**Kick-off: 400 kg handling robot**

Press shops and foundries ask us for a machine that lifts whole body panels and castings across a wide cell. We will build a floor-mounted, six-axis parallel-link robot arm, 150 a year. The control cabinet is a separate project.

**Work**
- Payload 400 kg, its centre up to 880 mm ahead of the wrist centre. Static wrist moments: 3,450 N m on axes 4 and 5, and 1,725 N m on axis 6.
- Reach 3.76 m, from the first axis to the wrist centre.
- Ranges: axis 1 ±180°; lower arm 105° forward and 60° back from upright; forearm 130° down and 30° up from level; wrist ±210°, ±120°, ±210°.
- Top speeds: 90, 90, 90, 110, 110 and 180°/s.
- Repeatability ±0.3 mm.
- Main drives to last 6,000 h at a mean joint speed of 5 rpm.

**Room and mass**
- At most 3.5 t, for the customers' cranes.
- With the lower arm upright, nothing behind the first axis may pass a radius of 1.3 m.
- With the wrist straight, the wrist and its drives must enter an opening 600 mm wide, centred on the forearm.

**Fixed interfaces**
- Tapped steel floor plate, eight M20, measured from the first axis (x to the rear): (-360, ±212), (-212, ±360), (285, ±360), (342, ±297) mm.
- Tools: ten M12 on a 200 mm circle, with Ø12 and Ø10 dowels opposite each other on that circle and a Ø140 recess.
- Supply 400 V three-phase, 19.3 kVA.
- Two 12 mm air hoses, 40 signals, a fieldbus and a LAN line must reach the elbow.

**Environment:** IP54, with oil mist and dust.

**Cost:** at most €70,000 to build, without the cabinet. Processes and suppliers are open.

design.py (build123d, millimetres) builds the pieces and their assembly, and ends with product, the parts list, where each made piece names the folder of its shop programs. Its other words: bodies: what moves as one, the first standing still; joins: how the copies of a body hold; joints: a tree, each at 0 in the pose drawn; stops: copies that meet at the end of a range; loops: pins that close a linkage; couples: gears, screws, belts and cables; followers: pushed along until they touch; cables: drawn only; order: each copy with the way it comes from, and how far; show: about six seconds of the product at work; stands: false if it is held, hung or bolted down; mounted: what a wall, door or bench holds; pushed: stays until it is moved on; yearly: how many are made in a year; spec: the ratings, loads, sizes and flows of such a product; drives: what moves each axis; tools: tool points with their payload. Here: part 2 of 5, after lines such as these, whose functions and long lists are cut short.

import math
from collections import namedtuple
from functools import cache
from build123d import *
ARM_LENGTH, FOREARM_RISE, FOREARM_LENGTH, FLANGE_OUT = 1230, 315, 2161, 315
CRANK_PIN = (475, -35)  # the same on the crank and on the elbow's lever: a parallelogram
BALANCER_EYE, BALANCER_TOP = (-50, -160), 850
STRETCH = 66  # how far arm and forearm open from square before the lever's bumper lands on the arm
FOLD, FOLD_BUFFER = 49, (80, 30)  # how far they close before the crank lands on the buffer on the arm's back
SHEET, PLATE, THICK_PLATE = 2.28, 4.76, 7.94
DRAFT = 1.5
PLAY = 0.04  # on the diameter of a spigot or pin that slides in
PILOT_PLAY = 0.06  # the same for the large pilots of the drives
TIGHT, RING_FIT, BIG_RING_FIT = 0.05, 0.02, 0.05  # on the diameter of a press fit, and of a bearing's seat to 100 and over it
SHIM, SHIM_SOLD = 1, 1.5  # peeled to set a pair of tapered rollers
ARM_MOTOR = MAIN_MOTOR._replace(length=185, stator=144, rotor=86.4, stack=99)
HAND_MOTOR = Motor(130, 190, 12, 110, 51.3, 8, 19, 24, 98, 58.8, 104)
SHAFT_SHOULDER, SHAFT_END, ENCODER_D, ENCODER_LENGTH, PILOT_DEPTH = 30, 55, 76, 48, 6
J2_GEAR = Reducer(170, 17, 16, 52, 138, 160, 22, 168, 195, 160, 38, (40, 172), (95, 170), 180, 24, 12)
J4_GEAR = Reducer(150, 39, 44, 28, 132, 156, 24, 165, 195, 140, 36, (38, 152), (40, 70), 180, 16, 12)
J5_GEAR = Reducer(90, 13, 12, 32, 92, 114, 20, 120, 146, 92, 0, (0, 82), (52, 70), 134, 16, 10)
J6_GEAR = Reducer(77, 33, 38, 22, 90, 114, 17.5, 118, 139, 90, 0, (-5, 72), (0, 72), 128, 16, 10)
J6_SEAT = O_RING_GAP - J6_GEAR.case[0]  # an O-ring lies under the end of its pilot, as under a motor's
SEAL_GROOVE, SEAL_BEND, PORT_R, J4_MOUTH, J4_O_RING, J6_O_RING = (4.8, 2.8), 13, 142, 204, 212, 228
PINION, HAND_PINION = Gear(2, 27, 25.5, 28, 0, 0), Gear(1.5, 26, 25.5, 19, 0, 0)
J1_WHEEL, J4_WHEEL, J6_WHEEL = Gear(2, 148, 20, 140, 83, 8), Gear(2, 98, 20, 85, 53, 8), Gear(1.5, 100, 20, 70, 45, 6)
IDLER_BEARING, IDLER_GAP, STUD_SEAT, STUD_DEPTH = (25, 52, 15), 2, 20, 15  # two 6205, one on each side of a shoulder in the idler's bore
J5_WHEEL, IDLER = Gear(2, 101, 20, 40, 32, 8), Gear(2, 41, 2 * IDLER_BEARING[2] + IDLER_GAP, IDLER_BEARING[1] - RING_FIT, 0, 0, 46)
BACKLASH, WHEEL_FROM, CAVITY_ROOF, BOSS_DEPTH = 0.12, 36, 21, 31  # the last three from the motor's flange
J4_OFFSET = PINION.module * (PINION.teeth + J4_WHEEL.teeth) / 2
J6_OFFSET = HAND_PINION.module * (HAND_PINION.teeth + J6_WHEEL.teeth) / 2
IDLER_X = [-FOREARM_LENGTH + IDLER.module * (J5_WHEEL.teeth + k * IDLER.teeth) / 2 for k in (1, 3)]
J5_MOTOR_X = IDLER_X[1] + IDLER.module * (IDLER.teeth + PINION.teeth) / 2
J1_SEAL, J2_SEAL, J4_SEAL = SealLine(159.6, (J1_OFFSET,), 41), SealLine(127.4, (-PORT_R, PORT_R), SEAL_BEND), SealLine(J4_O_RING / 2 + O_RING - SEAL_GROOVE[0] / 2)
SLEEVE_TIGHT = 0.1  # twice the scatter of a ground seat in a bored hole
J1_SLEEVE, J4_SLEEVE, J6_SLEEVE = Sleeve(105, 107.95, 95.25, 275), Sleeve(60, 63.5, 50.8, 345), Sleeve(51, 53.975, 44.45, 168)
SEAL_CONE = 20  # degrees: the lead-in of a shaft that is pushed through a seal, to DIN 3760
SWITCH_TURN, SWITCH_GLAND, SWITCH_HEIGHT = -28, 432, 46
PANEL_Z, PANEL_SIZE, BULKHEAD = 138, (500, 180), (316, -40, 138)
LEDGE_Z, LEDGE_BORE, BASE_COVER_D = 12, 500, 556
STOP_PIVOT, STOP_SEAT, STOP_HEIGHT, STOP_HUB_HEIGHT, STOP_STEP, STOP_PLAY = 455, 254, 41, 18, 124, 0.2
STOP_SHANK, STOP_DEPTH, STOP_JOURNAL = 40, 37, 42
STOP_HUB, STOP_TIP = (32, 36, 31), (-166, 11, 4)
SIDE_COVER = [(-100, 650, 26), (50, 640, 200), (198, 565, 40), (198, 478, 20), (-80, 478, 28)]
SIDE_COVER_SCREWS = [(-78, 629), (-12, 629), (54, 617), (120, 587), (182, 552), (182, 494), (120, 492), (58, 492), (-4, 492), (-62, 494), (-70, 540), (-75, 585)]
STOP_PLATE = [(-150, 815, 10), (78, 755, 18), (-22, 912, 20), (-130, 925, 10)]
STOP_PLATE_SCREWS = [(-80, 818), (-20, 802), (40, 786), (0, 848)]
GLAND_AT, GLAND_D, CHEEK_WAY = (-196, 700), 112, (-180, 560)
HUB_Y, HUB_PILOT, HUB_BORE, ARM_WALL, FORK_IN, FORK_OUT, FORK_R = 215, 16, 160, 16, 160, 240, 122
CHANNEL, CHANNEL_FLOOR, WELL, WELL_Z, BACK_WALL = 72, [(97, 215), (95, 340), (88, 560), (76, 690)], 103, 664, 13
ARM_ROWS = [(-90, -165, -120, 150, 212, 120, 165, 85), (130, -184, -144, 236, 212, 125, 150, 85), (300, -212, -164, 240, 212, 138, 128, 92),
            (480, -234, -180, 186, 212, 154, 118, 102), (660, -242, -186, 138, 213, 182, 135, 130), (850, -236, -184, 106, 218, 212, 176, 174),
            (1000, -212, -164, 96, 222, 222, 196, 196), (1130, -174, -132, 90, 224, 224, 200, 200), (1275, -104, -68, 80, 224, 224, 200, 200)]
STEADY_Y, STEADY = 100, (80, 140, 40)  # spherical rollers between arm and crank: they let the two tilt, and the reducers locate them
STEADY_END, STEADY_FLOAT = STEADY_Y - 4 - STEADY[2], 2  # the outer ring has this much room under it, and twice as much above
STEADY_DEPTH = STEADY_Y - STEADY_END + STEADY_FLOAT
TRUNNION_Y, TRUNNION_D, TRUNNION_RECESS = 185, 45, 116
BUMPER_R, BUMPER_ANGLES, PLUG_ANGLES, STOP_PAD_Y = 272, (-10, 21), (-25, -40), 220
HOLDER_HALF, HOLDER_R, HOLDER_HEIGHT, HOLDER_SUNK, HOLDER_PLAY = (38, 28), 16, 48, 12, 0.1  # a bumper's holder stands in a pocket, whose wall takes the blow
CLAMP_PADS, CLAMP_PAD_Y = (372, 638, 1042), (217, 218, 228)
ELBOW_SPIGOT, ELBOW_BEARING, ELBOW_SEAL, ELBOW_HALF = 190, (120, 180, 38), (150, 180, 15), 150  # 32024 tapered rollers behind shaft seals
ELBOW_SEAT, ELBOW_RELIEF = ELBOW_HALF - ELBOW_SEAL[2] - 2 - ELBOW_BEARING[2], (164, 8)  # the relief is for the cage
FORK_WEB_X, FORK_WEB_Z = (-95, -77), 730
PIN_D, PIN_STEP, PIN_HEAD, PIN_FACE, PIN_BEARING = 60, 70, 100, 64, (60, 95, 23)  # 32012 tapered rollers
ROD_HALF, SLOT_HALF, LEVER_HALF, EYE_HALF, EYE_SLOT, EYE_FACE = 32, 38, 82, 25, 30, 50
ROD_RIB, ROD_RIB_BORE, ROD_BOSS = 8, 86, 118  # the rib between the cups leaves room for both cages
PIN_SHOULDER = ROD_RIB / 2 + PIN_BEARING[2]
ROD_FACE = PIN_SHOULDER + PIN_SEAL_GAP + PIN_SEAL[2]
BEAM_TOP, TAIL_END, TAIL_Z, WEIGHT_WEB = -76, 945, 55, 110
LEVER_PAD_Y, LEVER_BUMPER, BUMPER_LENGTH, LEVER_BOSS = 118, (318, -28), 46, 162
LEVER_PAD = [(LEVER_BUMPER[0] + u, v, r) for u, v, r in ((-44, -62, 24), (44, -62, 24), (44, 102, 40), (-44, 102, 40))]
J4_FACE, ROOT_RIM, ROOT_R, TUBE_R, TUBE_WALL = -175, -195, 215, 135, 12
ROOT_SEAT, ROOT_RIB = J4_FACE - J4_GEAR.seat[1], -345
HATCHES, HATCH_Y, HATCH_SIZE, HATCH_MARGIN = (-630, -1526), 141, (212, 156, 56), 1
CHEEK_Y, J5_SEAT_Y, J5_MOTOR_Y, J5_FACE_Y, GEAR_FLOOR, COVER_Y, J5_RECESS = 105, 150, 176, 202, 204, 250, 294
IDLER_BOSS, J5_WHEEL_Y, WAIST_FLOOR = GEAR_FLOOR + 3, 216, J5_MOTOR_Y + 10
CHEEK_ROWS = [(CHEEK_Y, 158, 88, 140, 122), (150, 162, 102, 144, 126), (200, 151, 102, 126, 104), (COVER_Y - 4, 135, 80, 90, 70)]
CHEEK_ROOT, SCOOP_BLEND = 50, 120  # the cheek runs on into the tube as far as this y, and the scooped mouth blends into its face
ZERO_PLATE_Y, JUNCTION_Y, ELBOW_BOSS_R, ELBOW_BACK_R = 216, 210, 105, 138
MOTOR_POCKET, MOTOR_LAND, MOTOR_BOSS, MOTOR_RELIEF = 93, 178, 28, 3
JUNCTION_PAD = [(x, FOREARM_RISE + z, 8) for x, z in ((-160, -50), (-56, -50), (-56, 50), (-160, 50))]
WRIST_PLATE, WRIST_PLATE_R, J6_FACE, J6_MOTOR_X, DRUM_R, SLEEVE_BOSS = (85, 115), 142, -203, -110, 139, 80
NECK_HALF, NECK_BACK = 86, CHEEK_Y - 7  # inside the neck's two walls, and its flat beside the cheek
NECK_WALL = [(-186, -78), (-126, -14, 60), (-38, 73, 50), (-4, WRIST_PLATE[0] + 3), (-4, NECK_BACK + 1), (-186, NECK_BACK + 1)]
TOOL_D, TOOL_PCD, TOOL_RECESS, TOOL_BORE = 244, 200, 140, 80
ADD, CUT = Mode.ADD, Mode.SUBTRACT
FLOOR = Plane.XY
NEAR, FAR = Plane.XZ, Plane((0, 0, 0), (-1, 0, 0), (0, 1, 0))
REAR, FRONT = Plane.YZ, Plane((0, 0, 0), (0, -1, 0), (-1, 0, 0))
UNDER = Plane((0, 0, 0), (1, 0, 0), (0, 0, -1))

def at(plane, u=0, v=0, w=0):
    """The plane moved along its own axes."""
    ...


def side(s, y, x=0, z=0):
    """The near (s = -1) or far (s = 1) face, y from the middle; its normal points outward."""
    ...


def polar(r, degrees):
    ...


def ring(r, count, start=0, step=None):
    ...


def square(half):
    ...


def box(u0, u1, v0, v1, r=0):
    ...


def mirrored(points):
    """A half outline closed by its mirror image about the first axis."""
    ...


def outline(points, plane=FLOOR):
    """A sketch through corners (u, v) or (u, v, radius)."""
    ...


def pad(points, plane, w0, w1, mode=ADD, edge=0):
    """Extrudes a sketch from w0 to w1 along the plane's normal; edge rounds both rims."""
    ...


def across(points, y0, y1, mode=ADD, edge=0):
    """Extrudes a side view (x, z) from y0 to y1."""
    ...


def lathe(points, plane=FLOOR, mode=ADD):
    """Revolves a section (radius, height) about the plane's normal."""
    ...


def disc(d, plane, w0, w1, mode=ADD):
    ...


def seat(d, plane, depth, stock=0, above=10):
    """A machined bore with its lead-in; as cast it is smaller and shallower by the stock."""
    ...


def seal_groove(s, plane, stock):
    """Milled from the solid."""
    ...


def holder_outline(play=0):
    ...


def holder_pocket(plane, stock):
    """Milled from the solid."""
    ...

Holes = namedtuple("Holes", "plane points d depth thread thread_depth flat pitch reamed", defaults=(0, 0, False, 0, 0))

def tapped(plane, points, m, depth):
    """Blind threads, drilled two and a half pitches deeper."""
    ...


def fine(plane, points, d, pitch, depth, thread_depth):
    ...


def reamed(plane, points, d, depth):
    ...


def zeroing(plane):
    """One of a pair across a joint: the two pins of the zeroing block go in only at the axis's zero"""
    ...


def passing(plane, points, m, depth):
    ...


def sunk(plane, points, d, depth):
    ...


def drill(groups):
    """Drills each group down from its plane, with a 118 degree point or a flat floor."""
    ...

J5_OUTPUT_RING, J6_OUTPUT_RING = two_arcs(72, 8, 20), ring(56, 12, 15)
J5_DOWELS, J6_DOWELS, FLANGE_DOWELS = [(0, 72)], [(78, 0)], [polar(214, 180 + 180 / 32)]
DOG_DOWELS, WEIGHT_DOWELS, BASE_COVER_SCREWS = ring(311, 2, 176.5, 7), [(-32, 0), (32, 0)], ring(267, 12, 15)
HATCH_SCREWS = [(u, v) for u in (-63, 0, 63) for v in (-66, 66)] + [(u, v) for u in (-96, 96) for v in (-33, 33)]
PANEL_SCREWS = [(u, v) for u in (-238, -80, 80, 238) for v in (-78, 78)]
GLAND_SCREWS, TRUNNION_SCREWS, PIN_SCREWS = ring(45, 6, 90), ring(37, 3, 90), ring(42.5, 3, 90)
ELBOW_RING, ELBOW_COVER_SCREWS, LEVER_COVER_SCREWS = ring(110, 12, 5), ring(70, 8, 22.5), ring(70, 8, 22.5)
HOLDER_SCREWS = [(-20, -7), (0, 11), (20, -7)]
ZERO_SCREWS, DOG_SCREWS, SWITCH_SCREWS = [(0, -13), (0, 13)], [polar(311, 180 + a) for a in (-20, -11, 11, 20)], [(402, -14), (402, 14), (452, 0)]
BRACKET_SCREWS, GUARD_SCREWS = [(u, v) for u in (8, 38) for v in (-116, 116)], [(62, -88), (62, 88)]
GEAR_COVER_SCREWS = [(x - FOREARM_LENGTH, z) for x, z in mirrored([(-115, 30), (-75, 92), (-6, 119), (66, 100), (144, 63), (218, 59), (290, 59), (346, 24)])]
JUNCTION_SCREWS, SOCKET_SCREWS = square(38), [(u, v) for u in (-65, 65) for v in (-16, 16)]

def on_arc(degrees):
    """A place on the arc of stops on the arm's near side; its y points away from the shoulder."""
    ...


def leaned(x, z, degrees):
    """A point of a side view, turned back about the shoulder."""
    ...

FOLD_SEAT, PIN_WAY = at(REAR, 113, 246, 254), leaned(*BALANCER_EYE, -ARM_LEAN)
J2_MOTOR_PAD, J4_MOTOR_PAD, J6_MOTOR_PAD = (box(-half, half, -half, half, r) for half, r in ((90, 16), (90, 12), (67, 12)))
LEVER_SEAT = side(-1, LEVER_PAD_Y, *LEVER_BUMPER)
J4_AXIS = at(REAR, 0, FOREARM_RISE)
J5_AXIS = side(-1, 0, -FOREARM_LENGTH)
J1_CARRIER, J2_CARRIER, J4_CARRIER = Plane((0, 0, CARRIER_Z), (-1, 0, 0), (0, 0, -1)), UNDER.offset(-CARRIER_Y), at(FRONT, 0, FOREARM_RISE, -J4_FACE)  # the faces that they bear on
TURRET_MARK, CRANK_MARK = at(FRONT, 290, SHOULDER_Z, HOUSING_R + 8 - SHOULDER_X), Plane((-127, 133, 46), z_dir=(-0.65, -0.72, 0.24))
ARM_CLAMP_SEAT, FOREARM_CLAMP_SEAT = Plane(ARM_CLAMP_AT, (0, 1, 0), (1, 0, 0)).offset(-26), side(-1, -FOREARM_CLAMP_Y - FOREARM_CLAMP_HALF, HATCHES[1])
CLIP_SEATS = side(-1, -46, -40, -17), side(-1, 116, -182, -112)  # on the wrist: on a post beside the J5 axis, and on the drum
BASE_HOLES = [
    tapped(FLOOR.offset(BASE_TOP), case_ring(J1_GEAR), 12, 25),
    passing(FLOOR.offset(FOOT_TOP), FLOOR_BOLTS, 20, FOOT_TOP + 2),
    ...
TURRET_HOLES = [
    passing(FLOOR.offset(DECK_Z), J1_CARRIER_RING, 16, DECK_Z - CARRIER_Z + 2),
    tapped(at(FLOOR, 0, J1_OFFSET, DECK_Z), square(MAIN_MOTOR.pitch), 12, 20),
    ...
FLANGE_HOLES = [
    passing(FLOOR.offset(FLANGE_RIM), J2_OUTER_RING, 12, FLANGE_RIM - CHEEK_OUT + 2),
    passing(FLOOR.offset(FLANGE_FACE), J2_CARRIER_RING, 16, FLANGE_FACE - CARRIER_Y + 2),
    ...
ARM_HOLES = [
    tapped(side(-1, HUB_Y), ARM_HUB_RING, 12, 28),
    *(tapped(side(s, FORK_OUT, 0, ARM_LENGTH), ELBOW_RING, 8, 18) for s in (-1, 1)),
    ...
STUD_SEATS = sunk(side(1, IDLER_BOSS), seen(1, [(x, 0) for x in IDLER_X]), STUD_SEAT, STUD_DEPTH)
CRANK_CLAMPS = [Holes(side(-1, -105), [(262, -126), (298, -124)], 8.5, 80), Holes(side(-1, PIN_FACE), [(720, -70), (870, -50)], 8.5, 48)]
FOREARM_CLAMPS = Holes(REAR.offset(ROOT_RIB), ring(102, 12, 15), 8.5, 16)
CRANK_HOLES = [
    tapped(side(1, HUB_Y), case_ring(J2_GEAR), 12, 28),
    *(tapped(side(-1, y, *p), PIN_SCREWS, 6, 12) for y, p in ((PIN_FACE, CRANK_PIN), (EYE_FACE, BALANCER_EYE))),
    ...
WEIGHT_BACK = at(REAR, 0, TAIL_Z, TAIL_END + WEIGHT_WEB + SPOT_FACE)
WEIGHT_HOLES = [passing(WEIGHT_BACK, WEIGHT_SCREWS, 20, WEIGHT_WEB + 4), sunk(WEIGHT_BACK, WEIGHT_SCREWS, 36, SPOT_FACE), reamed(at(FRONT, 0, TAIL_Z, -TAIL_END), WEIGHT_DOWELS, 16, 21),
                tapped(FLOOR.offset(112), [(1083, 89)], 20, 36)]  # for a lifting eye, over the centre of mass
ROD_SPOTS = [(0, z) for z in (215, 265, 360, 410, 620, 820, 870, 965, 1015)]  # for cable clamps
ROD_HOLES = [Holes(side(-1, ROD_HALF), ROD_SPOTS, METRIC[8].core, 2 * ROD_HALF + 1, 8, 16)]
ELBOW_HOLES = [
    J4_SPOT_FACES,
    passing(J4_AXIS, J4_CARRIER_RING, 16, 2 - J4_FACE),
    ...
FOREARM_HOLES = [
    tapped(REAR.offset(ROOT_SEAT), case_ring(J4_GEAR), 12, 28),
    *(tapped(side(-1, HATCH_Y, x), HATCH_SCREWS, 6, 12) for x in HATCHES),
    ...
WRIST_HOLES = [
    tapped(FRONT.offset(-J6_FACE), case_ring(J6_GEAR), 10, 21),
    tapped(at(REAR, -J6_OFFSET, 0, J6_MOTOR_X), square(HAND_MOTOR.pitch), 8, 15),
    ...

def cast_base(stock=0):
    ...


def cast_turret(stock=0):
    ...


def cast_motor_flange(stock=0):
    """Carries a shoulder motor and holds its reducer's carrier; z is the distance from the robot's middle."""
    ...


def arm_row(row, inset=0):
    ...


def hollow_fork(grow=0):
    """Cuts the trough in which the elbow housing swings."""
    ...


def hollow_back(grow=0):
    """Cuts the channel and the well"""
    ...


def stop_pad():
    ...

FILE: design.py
def cast_lower_arm(stock=0):
    pocket = at(NEAR, 0, ARM_LENGTH).rotated((0, STRETCH, 0))
    with BuildPart() as room:  # a closed box from the hub to the fork bears J1's twist
        loft([arm_row(row, ARM_WALL) for row in ARM_ROWS])
        hollow_back(BACK_WALL)
        hollow_fork(ARM_WALL)
        across(box(-400, 400, 1010, 1400), -300, 300, CUT)
        lathe([(0, STEADY_END - 12), (170, STEADY_END - 12, 60), (330, 150), (330, 300), (0, 300)], FAR, CUT)
        across(box(CHANNEL_FLOOR[0][0], 300, 100, 292, 20), CHANNEL, 200, CUT)
        across(box(CHANNEL_FLOOR[0][0], 300, 100, 236, 10), -260, -CHANNEL, CUT)
        lathe([(0, 163), (230, 163, 80), (350, 204), (350, 260), (0, 260)], NEAR, CUT)
        pad(box(220, 470, LEVER_BUMPER[1] - 46 - BUMPER_LENGTH, 160, 30), pocket, WELL + 1, 260, CUT)
        for s in (-1, 1):
            disc(136, side(s, 0, 0, BALANCER_TOP), WELL + 1, 260, CUT)
        across(box(20, 70, WELL_Z - BACK_WALL, BALANCER_TOP, 10), -WELL - BACK_WALL, -WELL - 1, CUT)  # rib from the well to the near boss
        across(box(*FORK_WEB_X, FORK_WEB_Z, ARM_LENGTH, 8), -300, 300, CUT)
        pad(box(-56, 0, -4, 54, 8), ARM_CLAMP_SEAT, -80, 0, CUT)
    with BuildPart() as arm:
        loft([arm_row(row) for row in ARM_ROWS])
        for s in (-1, 1):
            lathe([(0, FORK_IN - 10), (FORK_R + 2, FORK_IN - 10), (FORK_R, FORK_OUT + stock), (0, FORK_OUT + stock)], side(s, 0, 0, ARM_LENGTH))
        disc(FOLD_BUFFER[0], FOLD_SEAT, -40, 0)
        hollow_fork()
        add(room.part, mode=CUT)
        pad(box(118, 183, -170, -98, 18), FLOOR, 124, 260, CUT)  # hollow at the foot of the channel's near wall
        across([(-300, 165), (-300, -200), (300, -200), (300, 196), (205, 196, 16), (205, 139, 40), (150, 75), (0, -162, 84), (-150, 75)], -164, 300, CUT)
        lathe([(0, 168), (200, 168, 8), (198, HUB_Y + stock), (0, HUB_Y + stock)], NEAR)
        lathe([(0, STEADY_Y), (122, STEADY_Y, 20), (214, 184), (214, 300), (0, 300)], FAR, CUT)
        pad(box(-36, 128, -40, 222, 78), FRONT, 100, 300, CUT)  # keyhole for the balancer
        hollow_back()
        pad(box(-CHANNEL, CHANNEL, 150, 240), REAR, 215, 300, CUT)
        pad(box(-38, 38, 100, 320, 37), REAR, 50, 300, CUT)  # room for the balancer
        pad(box(252, 386, LEVER_BUMPER[1] - 28 - BUMPER_LENGTH, 160, 12), pocket, 90, 172, CUT)  # the bumper lands in here
        pad(box(-200, -96, -108, 84, 30), FLOOR, 740, 1000, CUT)  # way for the harness
        pad(box(-76, 76, -103, 103, 30), FLOOR, 880, 1000, CUT)
        across(box(-70, 50, 690, 772, 40), -260, -150, CUT)
        with BuildSketch(NEAR.offset(174)):
            add(stop_pad())
        extrude(amount=STOP_PAD_Y + stock - 174)
        for a in BUMPER_ANGLES:
            holder_pocket(on_arc(a), stock)
        for z, y in zip(CLAMP_PADS, CLAMP_PAD_Y):
            across(box(-50, 42, z - 15, z + 15, 14), -y, -200)
        seat(2 * J2_GEAR.body, side(-1, HUB_Y), HUB_PILOT, stock)
        disc(HUB_BORE, NEAR, 140, 230, CUT)
        disc(PIN_HEAD + 8, side(-1, 0, *PIN_WAY), 140, 230, CUT)  # the balancer's pin and its screws go straight in here
        seat(STEADY[1] + PLAY, side(1, STEADY_Y), STEADY_DEPTH, stock)
        disc(120, FAR, 40, 110, CUT)
        for s in (-1, 1):
            seat(ELBOW_SPIGOT, side(s, FORK_OUT, 0, ARM_LENGTH), FORK_OUT - FORK_IN + 12, stock)
            disc(TRUNNION_RECESS - 2 * stock, side(s, 0, 0, BALANCER_TOP), TRUNNION_Y + stock, 260, CUT)
            seat(TRUNNION_D, side(s, TRUNNION_Y, 0, BALANCER_TOP), 95, stock)
    return arm.part


def cast_crank(stock=0):
    with BuildPart() as web:  # fills the angle between beam and hub, and runs out at the hub's rim
        across([(-22, -196, 24), (92, -198, 120), (338, -132, 16), (338, -100, 16), (250, -66, 130), (118, 112, 24), (-22, 112, 24)], 106, HUB_Y + stock)
        lathe([(0, 100), (370, 100), (370, 144), (174, HUB_Y + 14), (0, HUB_Y + 14)], FAR, Mode.INTERSECT)
        pad([(100, BEAM_TOP), (140, BEAM_TOP, 22), (140, 200), (100, 200)], REAR, -50, 400, CUT)
    with BuildPart() as crank:
        across([(-108, -92, 12), (-112, -222, 60), (80, -222, 200), (475, -140, 300), (700, -28, 30), (TAIL_END - 12, -30, 12), (TAIL_END - 12, 146, 12),
                (800, 150, 160), (665, 102, 200), (565, 88, 200), (360, 25, 200), (90, -110, 60)], -PIN_FACE + 3, PIN_FACE - 3, edge=8)
        across([(300, -150, 20), (800, -136, 400), (TAIL_END - 20, -92, 20), (TAIL_END - 20, 10, 20), (300, -50, 20)], -46, 46, edge=14)
        across([(-30, -92, 14), (-100, -140, 30), (-100, -206, 40), (90, -206, 120), (356, -134, 14), (356, -104, 14), (296, BEAM_TOP, 40), (100, BEAM_TOP, 30)], 42, 150, edge=10)
        add(web.part)
        across([(*leaned(FOLD_SEAT.origin.X + FOLD_BUFFER[1] + u, FOLD_SEAT.origin.Z + v, FOLD), 10) for u, v in ((0, -52), (0, 48), (52, 40), (84, -70), (40, -124))], 50, 156, edge=4)  # lug for the buffer
        pad(box(-57, 57, -80, 80, 14), at(REAR, 0, TAIL_Z), TAIL_END - 30, TAIL_END + stock)
        across(box(-200, 14, -300, -60, 30), -100, 3 - EYE_FACE, CUT)
        for y, p in ((PIN_FACE, CRANK_PIN), (EYE_FACE, BALANCER_EYE)):
            disc(PIN_HEAD + 4, side(-1, y, *p), -10, stock)
        across([(56, -156, 10), (60, -184, 10), (316, -137, 12), (316, -111, 12), (220, -110, 100)], -100, 108, CUT)  # pockets
        across([(66, -152, 8), (68, -176, 8), (244, -143, 10), (244, -104, 14), (160, -106, 50)], 60, 172, CUT, edge=5)
        across([(600, -104, 8), (896, -72, 16), (896, 120, 16), (815, 120, 20)], -20, 100, CUT)
        disc(44, side(1, 0, *BALANCER_EYE), 0, 200, CUT)  # to drive the pin out
        across(box(-24, 60, -180, -120, 20), 70, 120, CUT)
        disc(200, FAR, -100, 160, CUT)
        across([(-150, -60), (-20, -60), (-30, -94), (-100, -142), (-150, -160)], STEADY_END - 16, 70, CUT)  # clears the arm at full stretch
        spigot = (STEADY[0] + RING_FIT) / 2 + stock
        nose = [(spigot, STEADY_END)] if stock else [(spigot - 1, STEADY_END), (spigot, STEADY_END + 1)]
        lathe([(0, STEADY_END), *nose, (spigot, STEADY_Y - 4 - stock), (48, STEADY_Y - 4 - stock), (48, STEADY_Y), (52, STEADY_Y + 5), (116, STEADY_Y + 5, 22),
               (190, 176, 60), (205, 184, 6), (204, HUB_Y + stock), (0, HUB_Y + stock)], FAR)
        disc(39, CRANK_MARK, 0, 30, CUT)
        lathe([(0, 130), (90, 130, 25), (152, 190), (152, 230), (0, 230)], FAR, CUT)
        seat(2 * J2_GEAR.body, side(1, HUB_Y), HUB_PILOT, stock)
        across([(-200, 0), (-200, -260), (20, -260), (20, -132, 40), (155, 0)], -EYE_SLOT, EYE_SLOT, CUT)
        across([(200, 200), (200, -20), (397, -116, 76), (540, -116, 76), (860, 200)], -SLOT_HALF, SLOT_HALF, CUT)
        seat(PIN_STEP, side(-1, PIN_FACE, *CRANK_PIN), 2 * PIN_FACE + 10, stock)
        seat(PIN_D, side(-1, EYE_FACE, *BALANCER_EYE), 2 * EYE_FACE + 2, stock)
    return crank.part


def cast_counterweight(stock=0):
    with BuildPart() as weight:
        across([(852, 62, 34), (985, 134, 60), (1305, 126, 50), (1300, -62, 50), (1012, -200, 50), (948, -150, 60)], -276, -132, edge=26)
        across([(712, 190, 40), (900, 40, 60), (1100, 40, 40), (1100, 236, 40), (1000, 342, 50), (712, 342, 40)], 140, 330, edge=26)
        pad([(TAIL_END + 4, -190, 16), (1180, -190, 16), (WEIGHT_BACK.origin.X, -70, 40), (WEIGHT_BACK.origin.X, 230, 16), (TAIL_END + 4, 230, 16)], FLOOR, -86, 142, edge=14)
        lathe([(0, 110), (30, 110), (30, 136), (22, 145, 4), (0, 145)], at(FLOOR, 1030, -150))  # low boss on top
        # The body behind the lobes, with a gap for the screws
        across([(TAIL_END + 12, -72, 30), (1450, -62, 46), (1450, 94, 46), (1150, 112, 200), (TAIL_END + 12, 112, 30)], 52, 368, edge=20)
        across(box(1150, 1290, -44, 108, 40), -200, -52, edge=16)
        across([(TAIL_END + 30, -68, 10), (1262, -60, 16), (1262, -14, 16), (TAIL_END + 30, -14, 10)], -160, 90)
        pad(box(-57, 57, -80, 72, 14), at(REAR, 0, TAIL_Z), TAIL_END - stock, TAIL_END + 20)
    return weight.part

def cast_rod(stock=0, cored=True):
    half = [(-70, 70, 68), (20, 70, 70), (250, 50, 600), (ARM_LENGTH / 2, 42, 2000), (ARM_LENGTH - 250, 50, 600), (ARM_LENGTH - 20, 70, 70), (ARM_LENGTH + 70, 70, 68)]
    with BuildPart() as rod:
        extrude(outline([(v, u, r) for u, v, r in mirrored(half)], NEAR), ROD_HALF, both=True, taper=DRAFT)
        fillet([e for f in rod.faces().filter_by(Axis.Y) for e in f.edges()], 5)
        for p in ROD_SPOTS:
            lathe([(0, -1.5), (11, -1.5), (13, 0), (13, 1), (0, 1)], side(-1, ROD_HALF, *p), CUT)
        for z in (0, ARM_LENGTH):
            for s in (-1, 1):  # the seats are measured from these faced bosses
                extrude(Face(Wire.make_circle(ROD_BOSS / 2, side(s, ROD_HALF - 1, 0, z))), ROD_FACE - ROD_HALF + 1 + stock, dir=(0, s, 0), taper=DRAFT)
            if cored:
                disc(ROD_RIB_BORE - 2 * stock, side(-1, 0, 0, z), -50, 50, CUT)
                for s in (-1, 1):
                    seat(PIN_BEARING[1] - RING_FIT, side(s, ROD_FACE, 0, z), ROD_FACE - ROD_RIB / 2, stock)
    return rod.part


def cast_elbow(stock=0):
    motor, (px, pz) = at(J4_AXIS, -J4_OFFSET), CRANK_PIN
    with BuildPart() as elbow:
        # the tip of the hood is lower, to pass the spindle
        across([(-150, 240, 20), (-184, 102, 16), (-58, -128, 105), (120, -98, 80), (288, 70, 60), (208, 208, 15), (150, 152, 90), (-4, 156, 60), (-40, 240, 20)], -114, 114, edge=13)
        across([(60, -100, 20), (250, -88, 200), (px - 70, pz - 88, 150), (px + 88, pz - 88, 87.9), (px + 88, pz + 88, 87.9), (px - 130, pz + 88, 100), (120, 118, 20)], 3 - LEVER_HALF, LEVER_HALF - 3, edge=5)
        across(LEVER_PAD, -LEVER_PAD_Y - stock, -60)
        holder_pocket(LEVER_SEAT, stock)
        for s in (-1, 1):
            lathe([(0, 100), (108, 100), (ELBOW_BOSS_R, ELBOW_HALF + stock), (0, ELBOW_HALF + stock)], side(s, 0))
            disc(LEVER_BOSS, side(s, 0, px, pz), 50, LEVER_HALF + stock)
        lathe([(0, J4_FACE - 6), (152, J4_FACE - 6), (154, -90, 5), (184, -124, 12), (186, -166), (206, -166, 5), (204, -122, 50), (160, -48, 60), (140, -12), (ELBOW_BACK_R, 0), (0, 0)], J4_AXIS)
        pad(box(-74, 74, -78, 78, 50), motor, -140, -12)
        pad(J4_MOTOR_PAD, motor, -20, stock)
        across(box(-155, -131, FOREARM_RISE - 27, FOREARM_RISE + 27, 4), 8 - ZERO_PLATE_Y, -180)
        across(JUNCTION_PAD, 120, JUNCTION_Y + stock)
        disc(64, at(FLOOR, -128), FOREARM_RISE + 170, FOREARM_RISE + 232)  # lifting boss
        # The window is open below, so that the harness crosses the elbow at its axis, and the floor begins with a round lip
        across([(-215, 82, 12), (-215, -170, 12), (80, -170, 12), (80, -54, 40), (225, 75, 40), (160, 215, 12), (22, 215, 12), (5, 90, 20)], -82, 82, CUT, edge=10)
        disc(90, side(-1, 0, 88, -58), -90, 90)
        across([(62, -80, 19), (156, -66, 6), (156, -42, 6), (62, -34, 19)], -62, 62, CUT)  # hollow of the lip
        disc(280, J4_AXIS, 20, 300, CUT)
        across([(px - 100, 120), (px - 110, -10), (px - 300, -125), (px - 300, -170), (px + 150, -170), (px + 150, 120)], -SLOT_HALF, SLOT_HALF, CUT)
        across([(130, -66, 8), (380, -80, 4), (380, 10, 4), (240, 44, 30)], -52, 46, CUT)  # hollow of the lever
        across(box(-116, 40, 112, 172, 20), -72, 72, CUT)  # hollow of the neck
        disc(52, side(1, JUNCTION_Y, -108, FOREARM_RISE), -66, 10, CUT)
        for s in (-1, 1):
            lathe([(0, 76), (80, 76, 10), (92, 84), (0, 84)], side(s, 0))  # floor of the bearing's grease room
            disc(ELBOW_RELIEF[0] - 2 * stock, side(s, 0), ELBOW_SEAT - ELBOW_RELIEF[1] + stock, 170, CUT)
            seat(ELBOW_BEARING[1] - BIG_RING_FIT, side(s, ELBOW_HALF), ELBOW_HALF - ELBOW_SEAT, stock)
            disc(PIN_HEAD + 4 - 2 * stock, side(s, 0, px, pz), PIN_FACE + stock, 110, CUT)
        seat(PIN_STEP, side(-1, PIN_FACE, px, pz), 2 * PIN_FACE + 10, stock)
        seat(2 * J4_GEAR.lip, J4_CARRIER.offset(6), 6, stock)
        seal_groove(J4_SEAL, J4_CARRIER, stock)
        disc(J4_MOUTH - 2 * stock, J4_CARRIER, -12, 10, CUT)
        disc(208, J4_AXIS, J4_FACE + 10, -CAVITY_ROOF, CUT)  # gear cavity
        for u, v in square(ARM_MOTOR.pitch)[::3]:
            disc(30, at(motor, u, v), -BOSS_DEPTH, -10)
        disc(70, motor, -76, 10, CUT)
        seat(ARM_MOTOR.pilot, motor, PILOT_DEPTH + 2, stock)
        seat(J4_SLEEVE.seat, J4_AXIS, 30, stock)
    return elbow.part


def from_wrist(points):
    return [(p[0] - FOREARM_LENGTH, *p[1:]) for p in points]


def cheek_row(y, boss, waist, belly, tail):
    return outline(from_wrist(mirrored([(-boss, boss, boss - 1), (0.36 * boss, boss, boss - 6), (152, waist, 100), (250, belly, 130), (320 + 1.2 * tail, tail, 0.7 * tail)])), NEAR.offset(-y))


GEAR_COVER = from_wrist(mirrored([(-130, 130, 129.9), (38, 130, 130), (148, 69, 110), (300, 69, 60), (360, 48, 40)]))


def hatch_rim(grow=0):
    w, h, r = HATCH_SIZE
    return box(-w / 2 - grow, w / 2 + grow, -h / 2 - grow, h / 2 + grow, r + grow)


def cast_forearm(stock=0):
    motor, bore = side(-1, -J5_MOTOR_Y, J5_MOTOR_X), TUBE_R - TUBE_WALL
    with BuildPart() as forearm:
        lathe([(0, ROOT_RIM + stock), (ROOT_R - 5, ROOT_RIM + stock), (ROOT_R + 3, -345, 170), (165, -448, 150), (TUBE_R, -492, 110), (TUBE_R, -1641, 300), (156, -1736, 300), (156, -1921, 120), (140, -1971), (0, -1971)], REAR)
        extrude(cheek_row(*CHEEK_ROWS[0]), CHEEK_Y - CHEEK_ROOT, dir=(0, -1, 0))
        pad([(-1709, -200), (-1954, CHEEK_Y, SCOOP_BLEND), (-2400, CHEEK_Y), (-2400, -200)], FLOOR, -200, 200, CUT)  # the scooped mouth
        loft([cheek_row(*row) for row in CHEEK_ROWS])
        across(GEAR_COVER, COVER_Y - 20, COVER_Y + stock)
        for x in HATCHES:
            loft([outline(hatch_rim(g), side(-1, y, x)) for y, g in ((96, 12), (HATCH_Y, HATCH_MARGIN))], ruled=True)
            if stock:
                pad(hatch_rim(), side(-1, HATCH_Y, x), -1, stock)
        across(box(-296, -272, -27, 27, 4), -ZERO_PLATE_Y - 2, -190)
        for a in (48, 132, 228, 312):  # lugs for the assembly sling
            pad(box(-14, 14, ROOT_R - 20, ROOT_R + 9, 5), REAR.rotated((a, 0, 0)), -232, ROOT_RIM - 6)
        for a in (middle + k for middle in (90, 270) for k in (-32, -14, 14, 32)):  # flats round the rim
            pad(box(-18, 18, ROOT_R - 12, ROOT_R - 0.5, 2), REAR.rotated((a, 0, 0)), -246, ROOT_RIM - 10)
        lathe([(0, -294), (199, -294, 12), (200, -345, 100), (152, -440, 130), (bore, -486, 120), (bore, -1645, 300), (135, -1739, 300), (135, -1956), (0, -1956)], REAR, CUT)
        lathe([(84, ROOT_RIB - 12, 4), (202, ROOT_RIB - 12), (202, ROOT_RIB), (84, ROOT_RIB, 4)], REAR)  # rib behind the reducer
        pad(box(-18, 18, -38, 38, 8), FOREARM_CLAMP_SEAT, -22, 0)
        for x in HATCHES:
            across(box(x - 82, x + 82, -53, 53, 36), -170, -80, CUT)
        across(box(J5_MOTOR_X - MOTOR_POCKET, J5_MOTOR_X + MOTOR_POCKET, -MOTOR_POCKET, MOTOR_POCKET, 18), 60, J5_MOTOR_Y + MOTOR_RELIEF, CUT)
        across(box(J5_MOTOR_X - 132, J5_MOTOR_X, -52, 52, 24), 60, J5_MOTOR_Y - 4, CUT)  # for the grease plugs
        across(from_wrist(box(138, 174, -78, 78, 14)), WAIST_FLOOR, GEAR_FLOOR + 16, CUT, edge=6)  # hollow of the waist
        disc(MOTOR_LAND, motor, -MOTOR_RELIEF - 2, stock)  # the motor bears on this land and on a boss under each screw, all faced together
        for p in square(ARM_MOTOR.pitch):
            disc(MOTOR_BOSS, at(motor, *p), -MOTOR_RELIEF - 2, stock)
        pad([(-1783, 100), (-1783, 222, 10), (-1763, 222, 10), (-1721, 168, 20), (-1721, 100)], FLOOR, -48, 48, CUT)  # hollow of the cheek's tail
        seat(2 * J4_GEAR.flange + 6, REAR.offset(ROOT_RIM), ROOT_RIM - ROOT_SEAT, stock)
        seat(2 * J4_GEAR.body, REAR.offset(ROOT_SEAT), 70, stock)
        across(from_wrist(mirrored([(-108, 108, 107.9), (34, 108, 108), (136, 49, 80), (290, 49, 30), (334, 38, 30)])), GEAR_FLOOR, 300, CUT)  # gear cavity
        for x in IDLER_X:  # a boss walls in each stud's seat to its whole depth
            disc(40, side(1, 0, x), WAIST_FLOOR - 1, IDLER_BOSS + stock)
        seat(J5_RECESS, J5_AXIS.offset(-CHEEK_Y), J5_SEAT_Y - CHEEK_Y, stock)
        seat(2 * J5_GEAR.body, J5_AXIS.offset(-J5_SEAT_Y), 64, stock)
        disc(70, motor, -40, 10, CUT)
        seat(ARM_MOTOR.pilot, motor, PILOT_DEPTH + 2, stock)
        if not stock:
            drill([STUD_SEATS])
    return forearm.part


def cast_wrist(stock=0):
    motor, (y0, y1) = at(REAR, -J6_OFFSET), WRIST_PLATE
    with BuildPart() as neck:  # the drum runs on as two sloping walls, which carry the load's side moment into the plate
        lathe([(0, -190), (DRUM_R - 3, -190), (DRUM_R - 1, 0), (0, 0)], REAR)
        pad(NECK_WALL, FLOOR, -200, 200, Mode.INTERSECT)
        pad([(-114, -120, 12), (-114, 32, 60), (-91, y0, 12), (40, y0, 12), (40, -120, 12)], FLOOR, -NECK_HALF, NECK_HALF, CUT, edge=8)
    with BuildPart() as wrist:
        lathe([(0, J6_FACE - stock), (DRUM_R, J6_FACE - stock), (DRUM_R, -168, 20), (112, -140, 50), (96, J6_MOTOR_X - 4, 10), (0, J6_MOTOR_X - 4)], REAR)
        add(neck.part)
        across(mirrored([(-174, 74, 12), (-198, 98), (-198, 200), (20, 200)]), NECK_BACK, 200, CUT)  # clears the cheek at both ends of J5's range
        lathe([(0, y0), (WRIST_PLATE_R, y0, 3), (WRIST_PLATE_R, y1 + stock), (0, y1 + stock)], FAR)
        loft([outline(rim, motor.offset(x)) for x, rim in ((-198, box(-34, 67, -46, 46, 30)), (-138, J6_MOTOR_PAD), (J6_MOTOR_X + stock, J6_MOTOR_PAD))], ruled=True)
        disc(SLEEVE_BOSS, REAR, J6_MOTOR_X - 10, J6_MOTOR_X + stock)
        across(box(-197, -165, -128, -56, 12), -116, -66)  # boss for a cable clip
        disc(22, CLIP_SEATS[0], CLIP_SEATS[0].origin.Y - y0 - 2, 0)
        seat(2 * J6_GEAR.body, FRONT.offset(-J6_FACE), J6_SEAT, stock)
        disc(164, REAR, -210, J6_MOTOR_X - CAVITY_ROOF, CUT)  # gear cavity
        for u, v in square(HAND_MOTOR.pitch)[::3]:
            disc(22, at(motor, u, v, J6_MOTOR_X), 4 - BOSS_DEPTH, -10)
        disc(52, motor, J6_FACE + 20, -100, CUT)  # for the pinion; it ends short of the reducer's pilot
        seat(HAND_MOTOR.pilot, motor.offset(J6_MOTOR_X), PILOT_DEPTH + 2, stock)
        seat(J6_SLEEVE.seat, REAR.offset(J6_MOTOR_X), 30, stock)
        seat(2 * J5_GEAR.hub, FAR.offset(y1), 3, stock)
    return wrist.part


def machined(casting, holes):
    with BuildPart() as piece:
        add(casting)
        drill(holes)
    return piece.part


@cache
def make_base():
    return machined(cast_base(), BASE_HOLES)


@cache
def make_turret():
    return machined(cast_turret(), TURRET_HOLES)


@cache
def make_motor_flange():
    return machined(cast_motor_flange(), FLANGE_HOLES)


@cache
def make_lower_arm():
    return machined(cast_lower_arm(), ARM_HOLES)


@cache
def make_crank():
    return machined(cast_crank(), CRANK_CLAMPS + CRANK_HOLES)


@cache
def make_counterweight():
    return machined(cast_counterweight(), WEIGHT_HOLES)


@cache
def make_rod():
    return machined(cast_rod(), ROD_HOLES)


@cache
def make_elbow_housing():
    return machined(cast_elbow(), ELBOW_HOLES)


@cache
def make_forearm():
    return machined(cast_forearm(), [FOREARM_CLAMPS, *FOREARM_HOLES])


@cache
def make_wrist_housing():
    return machined(cast_wrist(), WRIST_HOLES)


# ================================================================ gears
def tooth_form(g):
    """Involute teeth at 20 degrees, one of them on +x."""
    pitch, pressure = g.module * g.teeth / 2, math.radians(20)
    base, tip, root = pitch * math.cos(pressure), pitch + g.module, pitch - 1.25 * g.module

    def half(r):
        a = math.acos(min(base / r, 1))
        return math.degrees((math.pi * g.module / 2 - BACKLASH) / (2 * pitch) + math.tan(pressure) - pressure - math.tan(a) + a)

    edges, step = [], 360 / g.teeth
    for k in range(g.teeth):
        rise, fall = ([polar(r, k * step + s * half(r)) for r in (root, pitch - 0.1 * g.module, tip)] for s in (-1, 1))
        edges += [Edge.make_three_point_arc(*rise), Edge.make_line(rise[2], fall[2]), Edge.make_three_point_arc(*fall[::-1]),
                  Edge.make_line(fall[0], polar(root, (k + 1) * step - half(root)))]
    return Face(Wire(edges))


def key_of(bore):
    """Width, and reach from the axis, of a keyway to DIN 6885."""
    return {19: (6, 12.3), 28: (8, 17.3)}[bore]


def wheel_holes(g):
    return [passing(FLOOR.offset(g.width), ring(g.screw_r, 8), g.screw, g.width + 2)]


def gear(g, keyed=False):
    with BuildPart() as wheel:
        extrude(tooth_form(g), g.width, dir=(0, 0, 1))
        Hole(g.bore / 2)
        if g.shoulder:
            lathe(box(g.shoulder / 2, g.bore / 2 + 1, (g.width - IDLER_GAP) / 2, (g.width + IDLER_GAP) / 2))
        if keyed:
            width, reach = key_of(g.bore)
            pad(box(0, reach, -width / 2, width / 2), FLOOR, -1, g.width + 1, CUT)
        if g.screw:
            drill(wheel_holes(g))
    return wheel.part


def make_pinion():
    return gear(PINION, keyed=True)


def make_hand_pinion():
    return gear(HAND_PINION, keyed=True)


def make_j1_wheel():
    return gear(J1_WHEEL)


def make_j4_wheel():
    return gear(J4_WHEEL)


def make_j5_wheel():
    return gear(J5_WHEEL)


def make_j6_wheel():
    return gear(J6_WHEEL)


def make_idler():
    return gear(IDLER)


# ================================================================ turned pieces: sections as (radius, z), outside first
def stepped(*steps, c=0.8):
    """The outline of diameters (d, from, to) in a row, chamfered where a step stands out."""
    points = []
    for k, (d, z0, z1) in enumerate(steps):
        before, after = (steps[i][0] if 0 <= i < len(steps) else 0 for i in (k - 1, k + 1))
        points += [(d / 2 - c, z0), (d / 2, z0 + c)] if d > before + 2.5 * c else [(d / 2, z0)]
        points += [(d / 2, z1 - c), (d / 2 - c, z1)] if d > after + 2.5 * c else [(d / 2, z1)]
    return points


def coned(points, d, by, end=0):
    """The chamfer at the first or the last (end = -1) end of a diameter becomes a seal's lead-in, so much smaller at its tip."""
    k, step = [i for i, (r, _) in enumerate(points) if r == d / 2][end], 1 + 2 * end
    z, points = points[k - step][1], list(points)
    points[k - step], points[k] = (d / 2 - by / 2, z), (d / 2, z + step * round(by / 2 / math.tan(math.radians(SEAL_CONE)), 1))
    return points


def bored(*steps, c=0.8):
    """The same for a bore, with a lead-in at each mouth; d = 0 is solid."""
    points = []
    for k, (d, z0, z1) in enumerate(steps):
        before, after = (steps[i][0] if 0 <= i < len(steps) else math.inf for i in (k - 1, k + 1))
        points += [(d / 2 + c, z0), (d / 2, z0 + c)] if 25 < d < before else [(d / 2, z0)]
        points += [(d / 2, z1 - c), (d / 2 + c, z1)] if 25 < d < after else [(d / 2, z1)]
    return points


Turned = namedtuple("Turned", "outside inside holes mouths", defaults=((), 0))  # mouths: the radius at both ends of the bore


def sleeve(s):
    """A ground tube that keeps the cables off a turning gear"""
    outside = stepped((s.tube, -s.length, -CAVITY_ROOF), (s.seat + SLEEVE_TIGHT, -CAVITY_ROOF, 0), c=0.6)
    return Turned(coned(outside, s.tube, 5.5 if s.tube > 100 else 3.8), [(s.bore / 2, -s.length), (s.bore / 2, 0)], mouths=2.5)


ELBOW_RIM, ELBOW_DISH, PIN_TOP, PIN_END, TRUNNION_TOP = FORK_OUT + 18, FORK_OUT + 12, PIN_FACE + 10, -42, TRUNNION_Y + 14
ELBOW_SHOULDER, TOOL_BACK = ELBOW_SEAT + ELBOW_BEARING[2] + SHIM, J6_GEAR.length - J6_FACE
ELBOW_TRUNNION = Turned(
    coned(stepped((ELBOW_BEARING[0] - PLAY, ELBOW_SEAT, ELBOW_SHOULDER), (ELBOW_SEAL[0], ELBOW_SHOULDER, FORK_IN), (ELBOW_SPIGOT - PILOT_PLAY, FORK_IN, FORK_OUT), (2 * FORK_R, FORK_OUT, ELBOW_RIM)), ELBOW_SEAL[0], 7),
    bored((90, ELBOW_SEAT, 176), (120, 176, ELBOW_DISH), (194, ELBOW_DISH, ELBOW_RIM)),
    [passing(FLOOR.offset(ELBOW_RIM), ELBOW_RING, 8, 20), sunk(FLOOR.offset(ELBOW_RIM), ELBOW_RING, 14, 9), tapped(FLOOR.offset(ELBOW_DISH), ELBOW_COVER_SCREWS, 6, 12)])
PIN_NIPPLE = (0, -19)


def pin_holes(top):
    """Grease goes down a pin from its nipple, and out in the middle of the eye"""
    return [passing(FLOOR.offset(top), PIN_SCREWS, 6, 12), fine(FLOOR.offset(top), [PIN_NIPPLE], 10, 1, top + 3, 9), Holes(NEAR.offset(PIN_D / 2), [(0, 0)], 3, 9)]


LINK_PIN = Turned(coned(stepped((PIN_D - PLAY, PIN_END, PIN_SHOULDER), (PIN_STEP - PLAY, PIN_SHOULDER, PIN_FACE), (PIN_HEAD, PIN_FACE, PIN_TOP)), PIN_STEP - PLAY, 3), bored((0, PIN_END, PIN_TOP)),
                  [*pin_holes(PIN_TOP), tapped(UNDER.offset(-PIN_END), [(0, 0)], 16, 30)])
PIN_SLEEVE = Turned(coned(stepped((PIN_STEP - PLAY, -PIN_FACE, -PIN_SHOULDER - SHIM)), PIN_STEP - PLAY, 2, -1), bored((17.5, -PIN_FACE, PIN_END), (PIN_D, PIN_END, -PIN_SHOULDER - SHIM)))
EYE_TOP = EYE_FACE + 10
BALANCER_PIN = Turned(stepped((PIN_D - PLAY, -EYE_FACE, EYE_FACE), (PIN_HEAD, EYE_FACE, EYE_TOP)), bored((0, -EYE_FACE, EYE_TOP)), pin_holes(EYE_TOP))
BALANCER_TRUNNION = Turned(stepped((40 - PLAY, 72, 101), (TRUNNION_D - PLAY, 101, TRUNNION_Y), (104, TRUNNION_Y, TRUNNION_TOP)),
                           bored((0, 72, TRUNNION_TOP)), [passing(FLOOR.offset(TRUNNION_TOP), TRUNNION_SCREWS, 8, 16), Holes(FLOOR.offset(TRUNNION_TOP), [(0, 0)], 25, 40)])
# An idler's stud is pressed into the forearm, and its free end is screwed to the cheek cover, which clamps the bearings too
STUD_COLLAR, STUD_TOP = 2, COVER_Y - IDLER_BOSS
IDLER_STUD = Turned(stepped((STUD_SEAT + TIGHT, 1 - STUD_DEPTH, 0), (31.75, 0, STUD_COLLAR), (IDLER_BEARING[0] - 0.01, STUD_COLLAR, STUD_TOP - 0.5), c=0.4), bored((0, 1 - STUD_DEPTH, STUD_TOP - 0.5)),
                    [tapped(FLOOR.offset(STUD_TOP - 0.5), [(0, 0)], 10, 18)])
SPACER_LENGTH = STUD_TOP - STUD_COLLAR - IDLER.width
IDLER_SPACER = Turned(stepped((33, 0, SPACER_LENGTH), c=0.4), bored((IDLER_BEARING[0] + 0.1, 0, SPACER_LENGTH), c=0.4))
STOP_HEAD = STOP_HUB_HEIGHT + 2 * STOP_PLAY
STOP_STUD = Turned(stepped((STOP_SHANK + TIGHT, 1 - STOP_DEPTH, 0), (STOP_JOURNAL, 0, STOP_HEAD), (56, STOP_HEAD, STOP_HEAD + 7)), bored((0, 1 - STOP_DEPTH, STOP_HEAD + 7)))
TOOL_VENTS = Holes(FLOOR.offset(FLANGE_OUT), ring(81, 2, 45), 8.5, 36)
TOOL_KEYS = [reamed(UNDER.offset(-TOOL_BACK), J6_DOWELS, 10, 11), zeroing(side(1, TOOL_D / 2, 0, FLANGE_OUT - 11))]
TOOL_FLANGE = Turned(  # ten M12 on a 200 circle, with two dowel holes and a centring recess
    stepped((2 * J6_GEAR.hub + 24, TOOL_BACK - 4, TOOL_BACK + 13), (TOOL_D, TOOL_BACK + 13, FLANGE_OUT), c=1.5),
    bored((2 * J6_GEAR.hub + PLAY, TOOL_BACK - 4, TOOL_BACK), (TOOL_BORE, TOOL_BACK, FLANGE_OUT - 8), (TOOL_RECESS, FLANGE_OUT - 8, FLANGE_OUT)),
    [passing(FLOOR.offset(FLANGE_OUT - 8), J6_OUTPUT_RING, 12, 27.5), sunk(FLOOR.offset(FLANGE_OUT - 8), J6_OUTPUT_RING, 19, 13),
     tapped(FLOOR.offset(FLANGE_OUT), [p for k, p in enumerate(ring(TOOL_PCD / 2, 12)) if k % 6], 12, 20),
     reamed(FLOOR.offset(FLANGE_OUT), [(TOOL_PCD / 2, 0)], 12, 13), reamed(FLOOR.offset(FLANGE_OUT), [(-TOOL_PCD / 2, 0)], 10, 13), TOOL_VENTS, *TOOL_KEYS])


def turned(t):
    with BuildPart() as piece:
        lathe(t.outside + [(*p, t.mouths) for p in t.inside[::-1]])
        drill(t.holes)
    return piece.part


def make_elbow_trunnion():
    return turned(ELBOW_TRUNNION)


def make_link_pin():
    return turned(LINK_PIN)


def make_pin_sleeve():
    return turned(PIN_SLEEVE)


def make_balancer_pin():
    return turned(BALANCER_PIN)


def make_balancer_trunnion():
    return turned(BALANCER_TRUNNION)


def make_idler_stud():
    return turned(IDLER_STUD)


def make_idler_spacer():
    return turned(IDLER_SPACER)


def make_stop_stud():
    return turned(STOP_STUD)


def make_tool_flange():
    return turned(TOOL_FLANGE)


def make_j1_sleeve():
    return turned(sleeve(J1_SLEEVE))


def make_j4_sleeve():
    return turned(sleeve(J4_SLEEVE))


def make_j6_sleeve():
    return turned(sleeve(J6_SLEEVE))


# ================================================================ stops
HOLDER, HOLDER_HEAD = holder_outline(), 13
HOLDER_HOLES = [passing(FLOOR.offset(HOLDER_HEIGHT), HOLDER_SCREWS, 12, HOLDER_HEIGHT + HOLDER_SUNK + 2), sunk(FLOOR.offset(HOLDER_HEIGHT), HOLDER_SCREWS, 19, HOLDER_HEAD)]
DOG, DOG_PLATE, DOG_DEPTH = mirrored([(-342, 72, 200), (-304, 138, 8), (-266, 120, 8), (-293, 62, 200)]), 28, 83
STOP_LEVER, STOP_BORE = mirrored([STOP_HUB, STOP_TIP]), STOP_JOURNAL + STOP_PLAY
FINGER_OUT, FINGER_IN, FINGER_HALF, FINGER_ROOT = -338, -297, 36, 14
DOG_FINGER = box(FINGER_OUT, FINGER_IN, -FINGER_HALF, FINGER_HALF, 8)
FINGER_FACE = at(at(FRONT, 0, DOG_PLATE, -FINGER_OUT).rotated((0, DRAFT, 0)), 0, DOG_DEPTH - DOG_PLATE - 8)  # a small screw stands near its tip
FINGER_HOLES = [tapped(FINGER_FACE, [(0, 0)], 4, 12)]

DOG_HOLES = [passing(FLOOR.offset(DOG_PLATE), DOG_SCREWS, 12, DOG_PLATE + 2), sunk(FLOOR.offset(DOG_PLATE), DOG_SCREWS, 19, 13)]
DOG_DOWEL_HOLES = [reamed(UNDER, DOG_DOWELS, 16, 21)]


def make_stop_holder():
    with BuildPart() as holder:
        pad(HOLDER, FLOOR, -HOLDER_SUNK, HOLDER_HEIGHT)
        drill(HOLDER_HOLES)
    return holder.part


def make_j1_stop():
    with BuildPart() as stop:
        pad(STOP_LEVER, FLOOR, 0, STOP_HEIGHT)
        disc(STOP_STEP, FLOOR, STOP_HUB_HEIGHT, STOP_HEIGHT, CUT)
        drill([sunk(FLOOR.offset(STOP_HUB_HEIGHT), [(0, 0)], STOP_BORE, STOP_HUB_HEIGHT + 1)])
    return stop.part


def cast_j1_dog(stock=0):
    """z points down from the turret's skirt."""
    with BuildPart() as root:  # the fillets at the finger's root
        extrude(outline(box(FINGER_OUT + 3, FINGER_IN - 3, -54, 54), FLOOR.offset(DOG_PLATE - 1)), FINGER_ROOT + 3, dir=(0, 0, 1), taper=DRAFT)
        for s in (-1, 1):
            pad([(s * (FINGER_HALF - 2), 80), (s * (FINGER_HALF + 1), DOG_PLATE + 0.5, FINGER_ROOT), (s * 70, DOG_PLATE - 2), (s * 70, 80)], REAR, -350, -280, CUT)
    with BuildPart() as dog:
        extrude(outline(DOG), DOG_PLATE, dir=(0, 0, 1), taper=DRAFT)
        if stock:
            extrude(outline(DOG), stock, dir=(0, 0, -1), taper=DRAFT)
        extrude(outline(DOG_FINGER, FLOOR.offset(DOG_PLATE)), DOG_DEPTH - DOG_PLATE, dir=(0, 0, 1), taper=DRAFT)
        add(root.part)
    return dog.part


def make_j1_dog():
    return machined(cast_j1_dog(), DOG_HOLES + DOG_DOWEL_HOLES + FINGER_HOLES)


# ================================================================ laser-cut pieces: rim (a diameter or corners), thickness, round holes, windows
Flat = namedtuple("Flat", "rim thickness holes windows", defaults=((),))
SOCKETS = MAIN_SOCKET, WRIST_SOCKET, SIGNAL_SOCKET = (-135, -30), (-135, 30), (25, 30)
AIR_PORTS, BOARD_AT, BOARD_POSTS = [(-25, -32), (25, -32)], (160, 0), [(u, v) for u in (-34, 34) for v in (-39, 39)]
SOCKET_HOLES = [(u + du, v + dv) for u, v in SOCKETS for du, dv in SOCKET_SCREWS]
HATCH_COVER = Flat(hatch_rim(), SHEET, [(6.6, HATCH_SCREWS)])
TURRET_COVER = Flat(SIDE_COVER, SHEET, [(6.6, SIDE_COVER_SCREWS)])
REAR_STOP_PLATE = Flat(STOP_PLATE, THICK_PLATE, [(13.5, STOP_PLATE_SCREWS)])
GLAND_PLATE = Flat(GLAND_D, PLATE, [(6.6, GLAND_SCREWS), (52, [(0, 0)])])
STUD_SCREWS = [(x, 0) for x in IDLER_X]
CHEEK_COVER = Flat(GEAR_COVER, PLATE, [(6.6, GEAR_COVER_SCREWS), (11, STUD_SCREWS)])
CAP_NIPPLE, CAP_VENT, COVER_NIPPLE = polar(50, 262), polar(50, 68), polar(44, 265)
ELBOW_CAP_HOLES = [fine(FLOOR.offset(PLATE), [CAP_NIPPLE], 10, 1, 9, 7), tapped(FLOOR.offset(PLATE), [CAP_VENT], 6, 7)]
LEVER_COVER_HOLES = [fine(FLOOR.offset(PLATE), [COVER_NIPPLE], 10, 1, 9, 7), tapped(FLOOR.offset(PLATE), ring(70, 2, 45, 45), 5, 7)]  # the small ones jack it off
ELBOW_CAP = Flat(164, PLATE, [(6.6, ELBOW_COVER_SCREWS)])
ELBOW_GASKET = Flat(192, 2, [(6.6, ELBOW_COVER_SCREWS), (120, [(0, 0)])])
ELBOW_CAP_Y = ELBOW_DISH + 0.8 * ELBOW_GASKET.thickness
LEVER_COVER = Flat(160, PLATE, [(6.6, LEVER_COVER_SCREWS)])
END_WASHER, HAND_WASHER = Flat(36, PLATE, [(9, [(0, 0)])]), Flat(27, PLATE, [(6.6, [(0, 0)])])
ZERO_PLATE = Flat(box(-10, 10, -24, 24, 3), SHEET, [(5.5, ZERO_SCREWS), (4, [(0, 0)])])
WRIST_GUARD = Flat(mirrored([(-8, 130, 14), (54, 130, 30), (134, 62, 100)]), SHEET, [(6.6, BRACKET_SCREWS), (11, GUARD_SCREWS)])
# The battery board comes out with a cover of its own, and a sheet closes the base from below
BATTERY_RIM, BATTERY_WINDOW, BATTERY_SCREWS = box(-58, 58, -63, 63, 8), box(-43, 43, -48, 48, 3), [(u, v) for u in (-50.5, 50.5) for v in (-30, 30)]
BATTERY_COVER, BATTERY_GASKET = Flat(BATTERY_RIM, PLATE, [(4.5, BATTERY_SCREWS)]), Flat(BATTERY_RIM, 2, [(4.5, BATTERY_SCREWS)], [BATTERY_WINDOW])
BATTERY_COVER_HOLES = [tapped(FLOOR.offset(PLATE), BOARD_POSTS, 3, 7)]
BASE_COVER = Flat(BASE_COVER_D, SHEET, [(6.6, BASE_COVER_SCREWS)])
CONNECTOR_PLATE = Flat(box(-PANEL_SIZE[0] / 2, PANEL_SIZE[0] / 2, -PANEL_SIZE[1] / 2, PANEL_SIZE[1] / 2, 10), PLATE, [(6.6, PANEL_SCREWS), (21, AIR_PORTS)],
                       [*(box(u - 56, u + 56, v - 18, v + 18, 3) for u, v in SOCKETS), [(BOARD_AT[0] + u, BOARD_AT[1] + v, r) for u, v, r in BATTERY_WINDOW]])
CONNECTOR_PLATE_HOLES = [tapped(FLOOR.offset(PLATE), SOCKET_HOLES + [(BOARD_AT[0] + u, BOARD_AT[1] + v) for u, v in BATTERY_SCREWS], 4, 8)]
BRACKET_FOOT, BRACKET_UP, BRACKET_WIDTH = (352, 462), 66, 50


def flat(f, holes=()):
    with BuildPart() as plate:
        with BuildSketch():
            add(outline(f.rim)) if isinstance(f.rim, list) else Circle(f.rim / 2)
            for d, points in f.holes:
                with Locations(*points):
                    Circle(d / 2, mode=CUT)
            for window in f.windows:
                add(outline(window), mode=CUT)
        extrude(amount=f.thickness, dir=(0, 0, 1))
        drill(holes)
    return plate.part


def make_hatch_cover():
    return flat(HATCH_COVER)


def make_turret_cover():
    return flat(TURRET_COVER)


def make_rear_stop_plate():
    return flat(REAR_STOP_PLATE)


def make_gland_plate():
    return flat(GLAND_PLATE)


def make_cheek_cover():
    return flat(CHEEK_COVER)


def make_elbow_cap():
    return flat(ELBOW_CAP, ELBOW_CAP_HOLES)


def make_elbow_gasket():
    return flat(ELBOW_GASKET)


def make_lever_cover():
    return flat(LEVER_COVER, LEVER_COVER_HOLES)


def make_end_washer():
    return flat(END_WASHER)


def make_hand_washer():
    return flat(HAND_WASHER)


def make_zero_plate():
    return flat(ZERO_PLATE)


def make_wrist_guard():
    return flat(WRIST_GUARD)


def make_connector_plate():
    return flat(CONNECTOR_PLATE, CONNECTOR_PLATE_HOLES)


def make_battery_cover():
    return flat(BATTERY_COVER, BATTERY_COVER_HOLES)


def make_battery_gasket():
    return flat(BATTERY_GASKET)


def make_base_cover():
    return flat(BASE_COVER)


SWITCH_FACE = at(REAR, 0, SWITCH_HEIGHT, BRACKET_FOOT[0] + PLATE)
BRACKET_HOLES = [fine(FLOOR.offset(PLATE), [(SWITCH_GLAND, 0)], 12, 1.5, 12, 9), fine(SWITCH_FACE, [(0, 0)], 12, 1, 12, 9)]  # M12 x 1.5 of EN 60423, M12 x 1 of IEC 60947-5-2


def make_switch_bracket():
    (x0, x1), t = BRACKET_FOOT, PLATE
    with BuildPart() as bracket:
        across([(x1, 0), (x1, t), (x0 + t, t, t), (x0 + t, BRACKET_UP), (x0, BRACKET_UP), (x0, 0, 2 * t)], -BRACKET_WIDTH / 2, BRACKET_WIDTH / 2)
        drill([passing(FLOOR.offset(t), SWITCH_SCREWS, 6, 8), *BRACKET_HOLES])
    return bracket.part


BOARD, BOARD_THICKNESS, BOARD_PLUG, POST_HEIGHT = (80, 90), 1.6, (-14, -32), 10
CELLS, HOLDER_PEGS = [(-19, y) for y in (-12, 6, 24)], ((2.75, 6), (49.23, -6))  # AA holders, Keystone 2460


def make_battery_board():
    """Keeps the six absolute encoders counting while the cabinet is off"""
    pegs = [(x + u, y + v) for x, y in CELLS for u, v in HOLDER_PEGS]
    return flat(Flat(box(-BOARD[0] / 2, BOARD[0] / 2, -BOARD[1] / 2, BOARD[1] / 2), BOARD_THICKNESS, [(3.2, BOARD_POSTS), (2.64, pegs)]))


# ================================================================ bought: servo motors; z = 0 is the flange, the shaft points to +z
def motor_room(m):
    return m.stator / 2


def socket_of(m):
    """Where the power plug sits: on the terminal box, which is on +x."""
    if m is HAND_MOTOR:
        return at(FLOOR, m.side / 2 + 16, 0, 44 - m.length)
    return Plane((m.side / 2 + 32, 0, 34 - m.length), (0, 0, 1), (1, 0, 0))
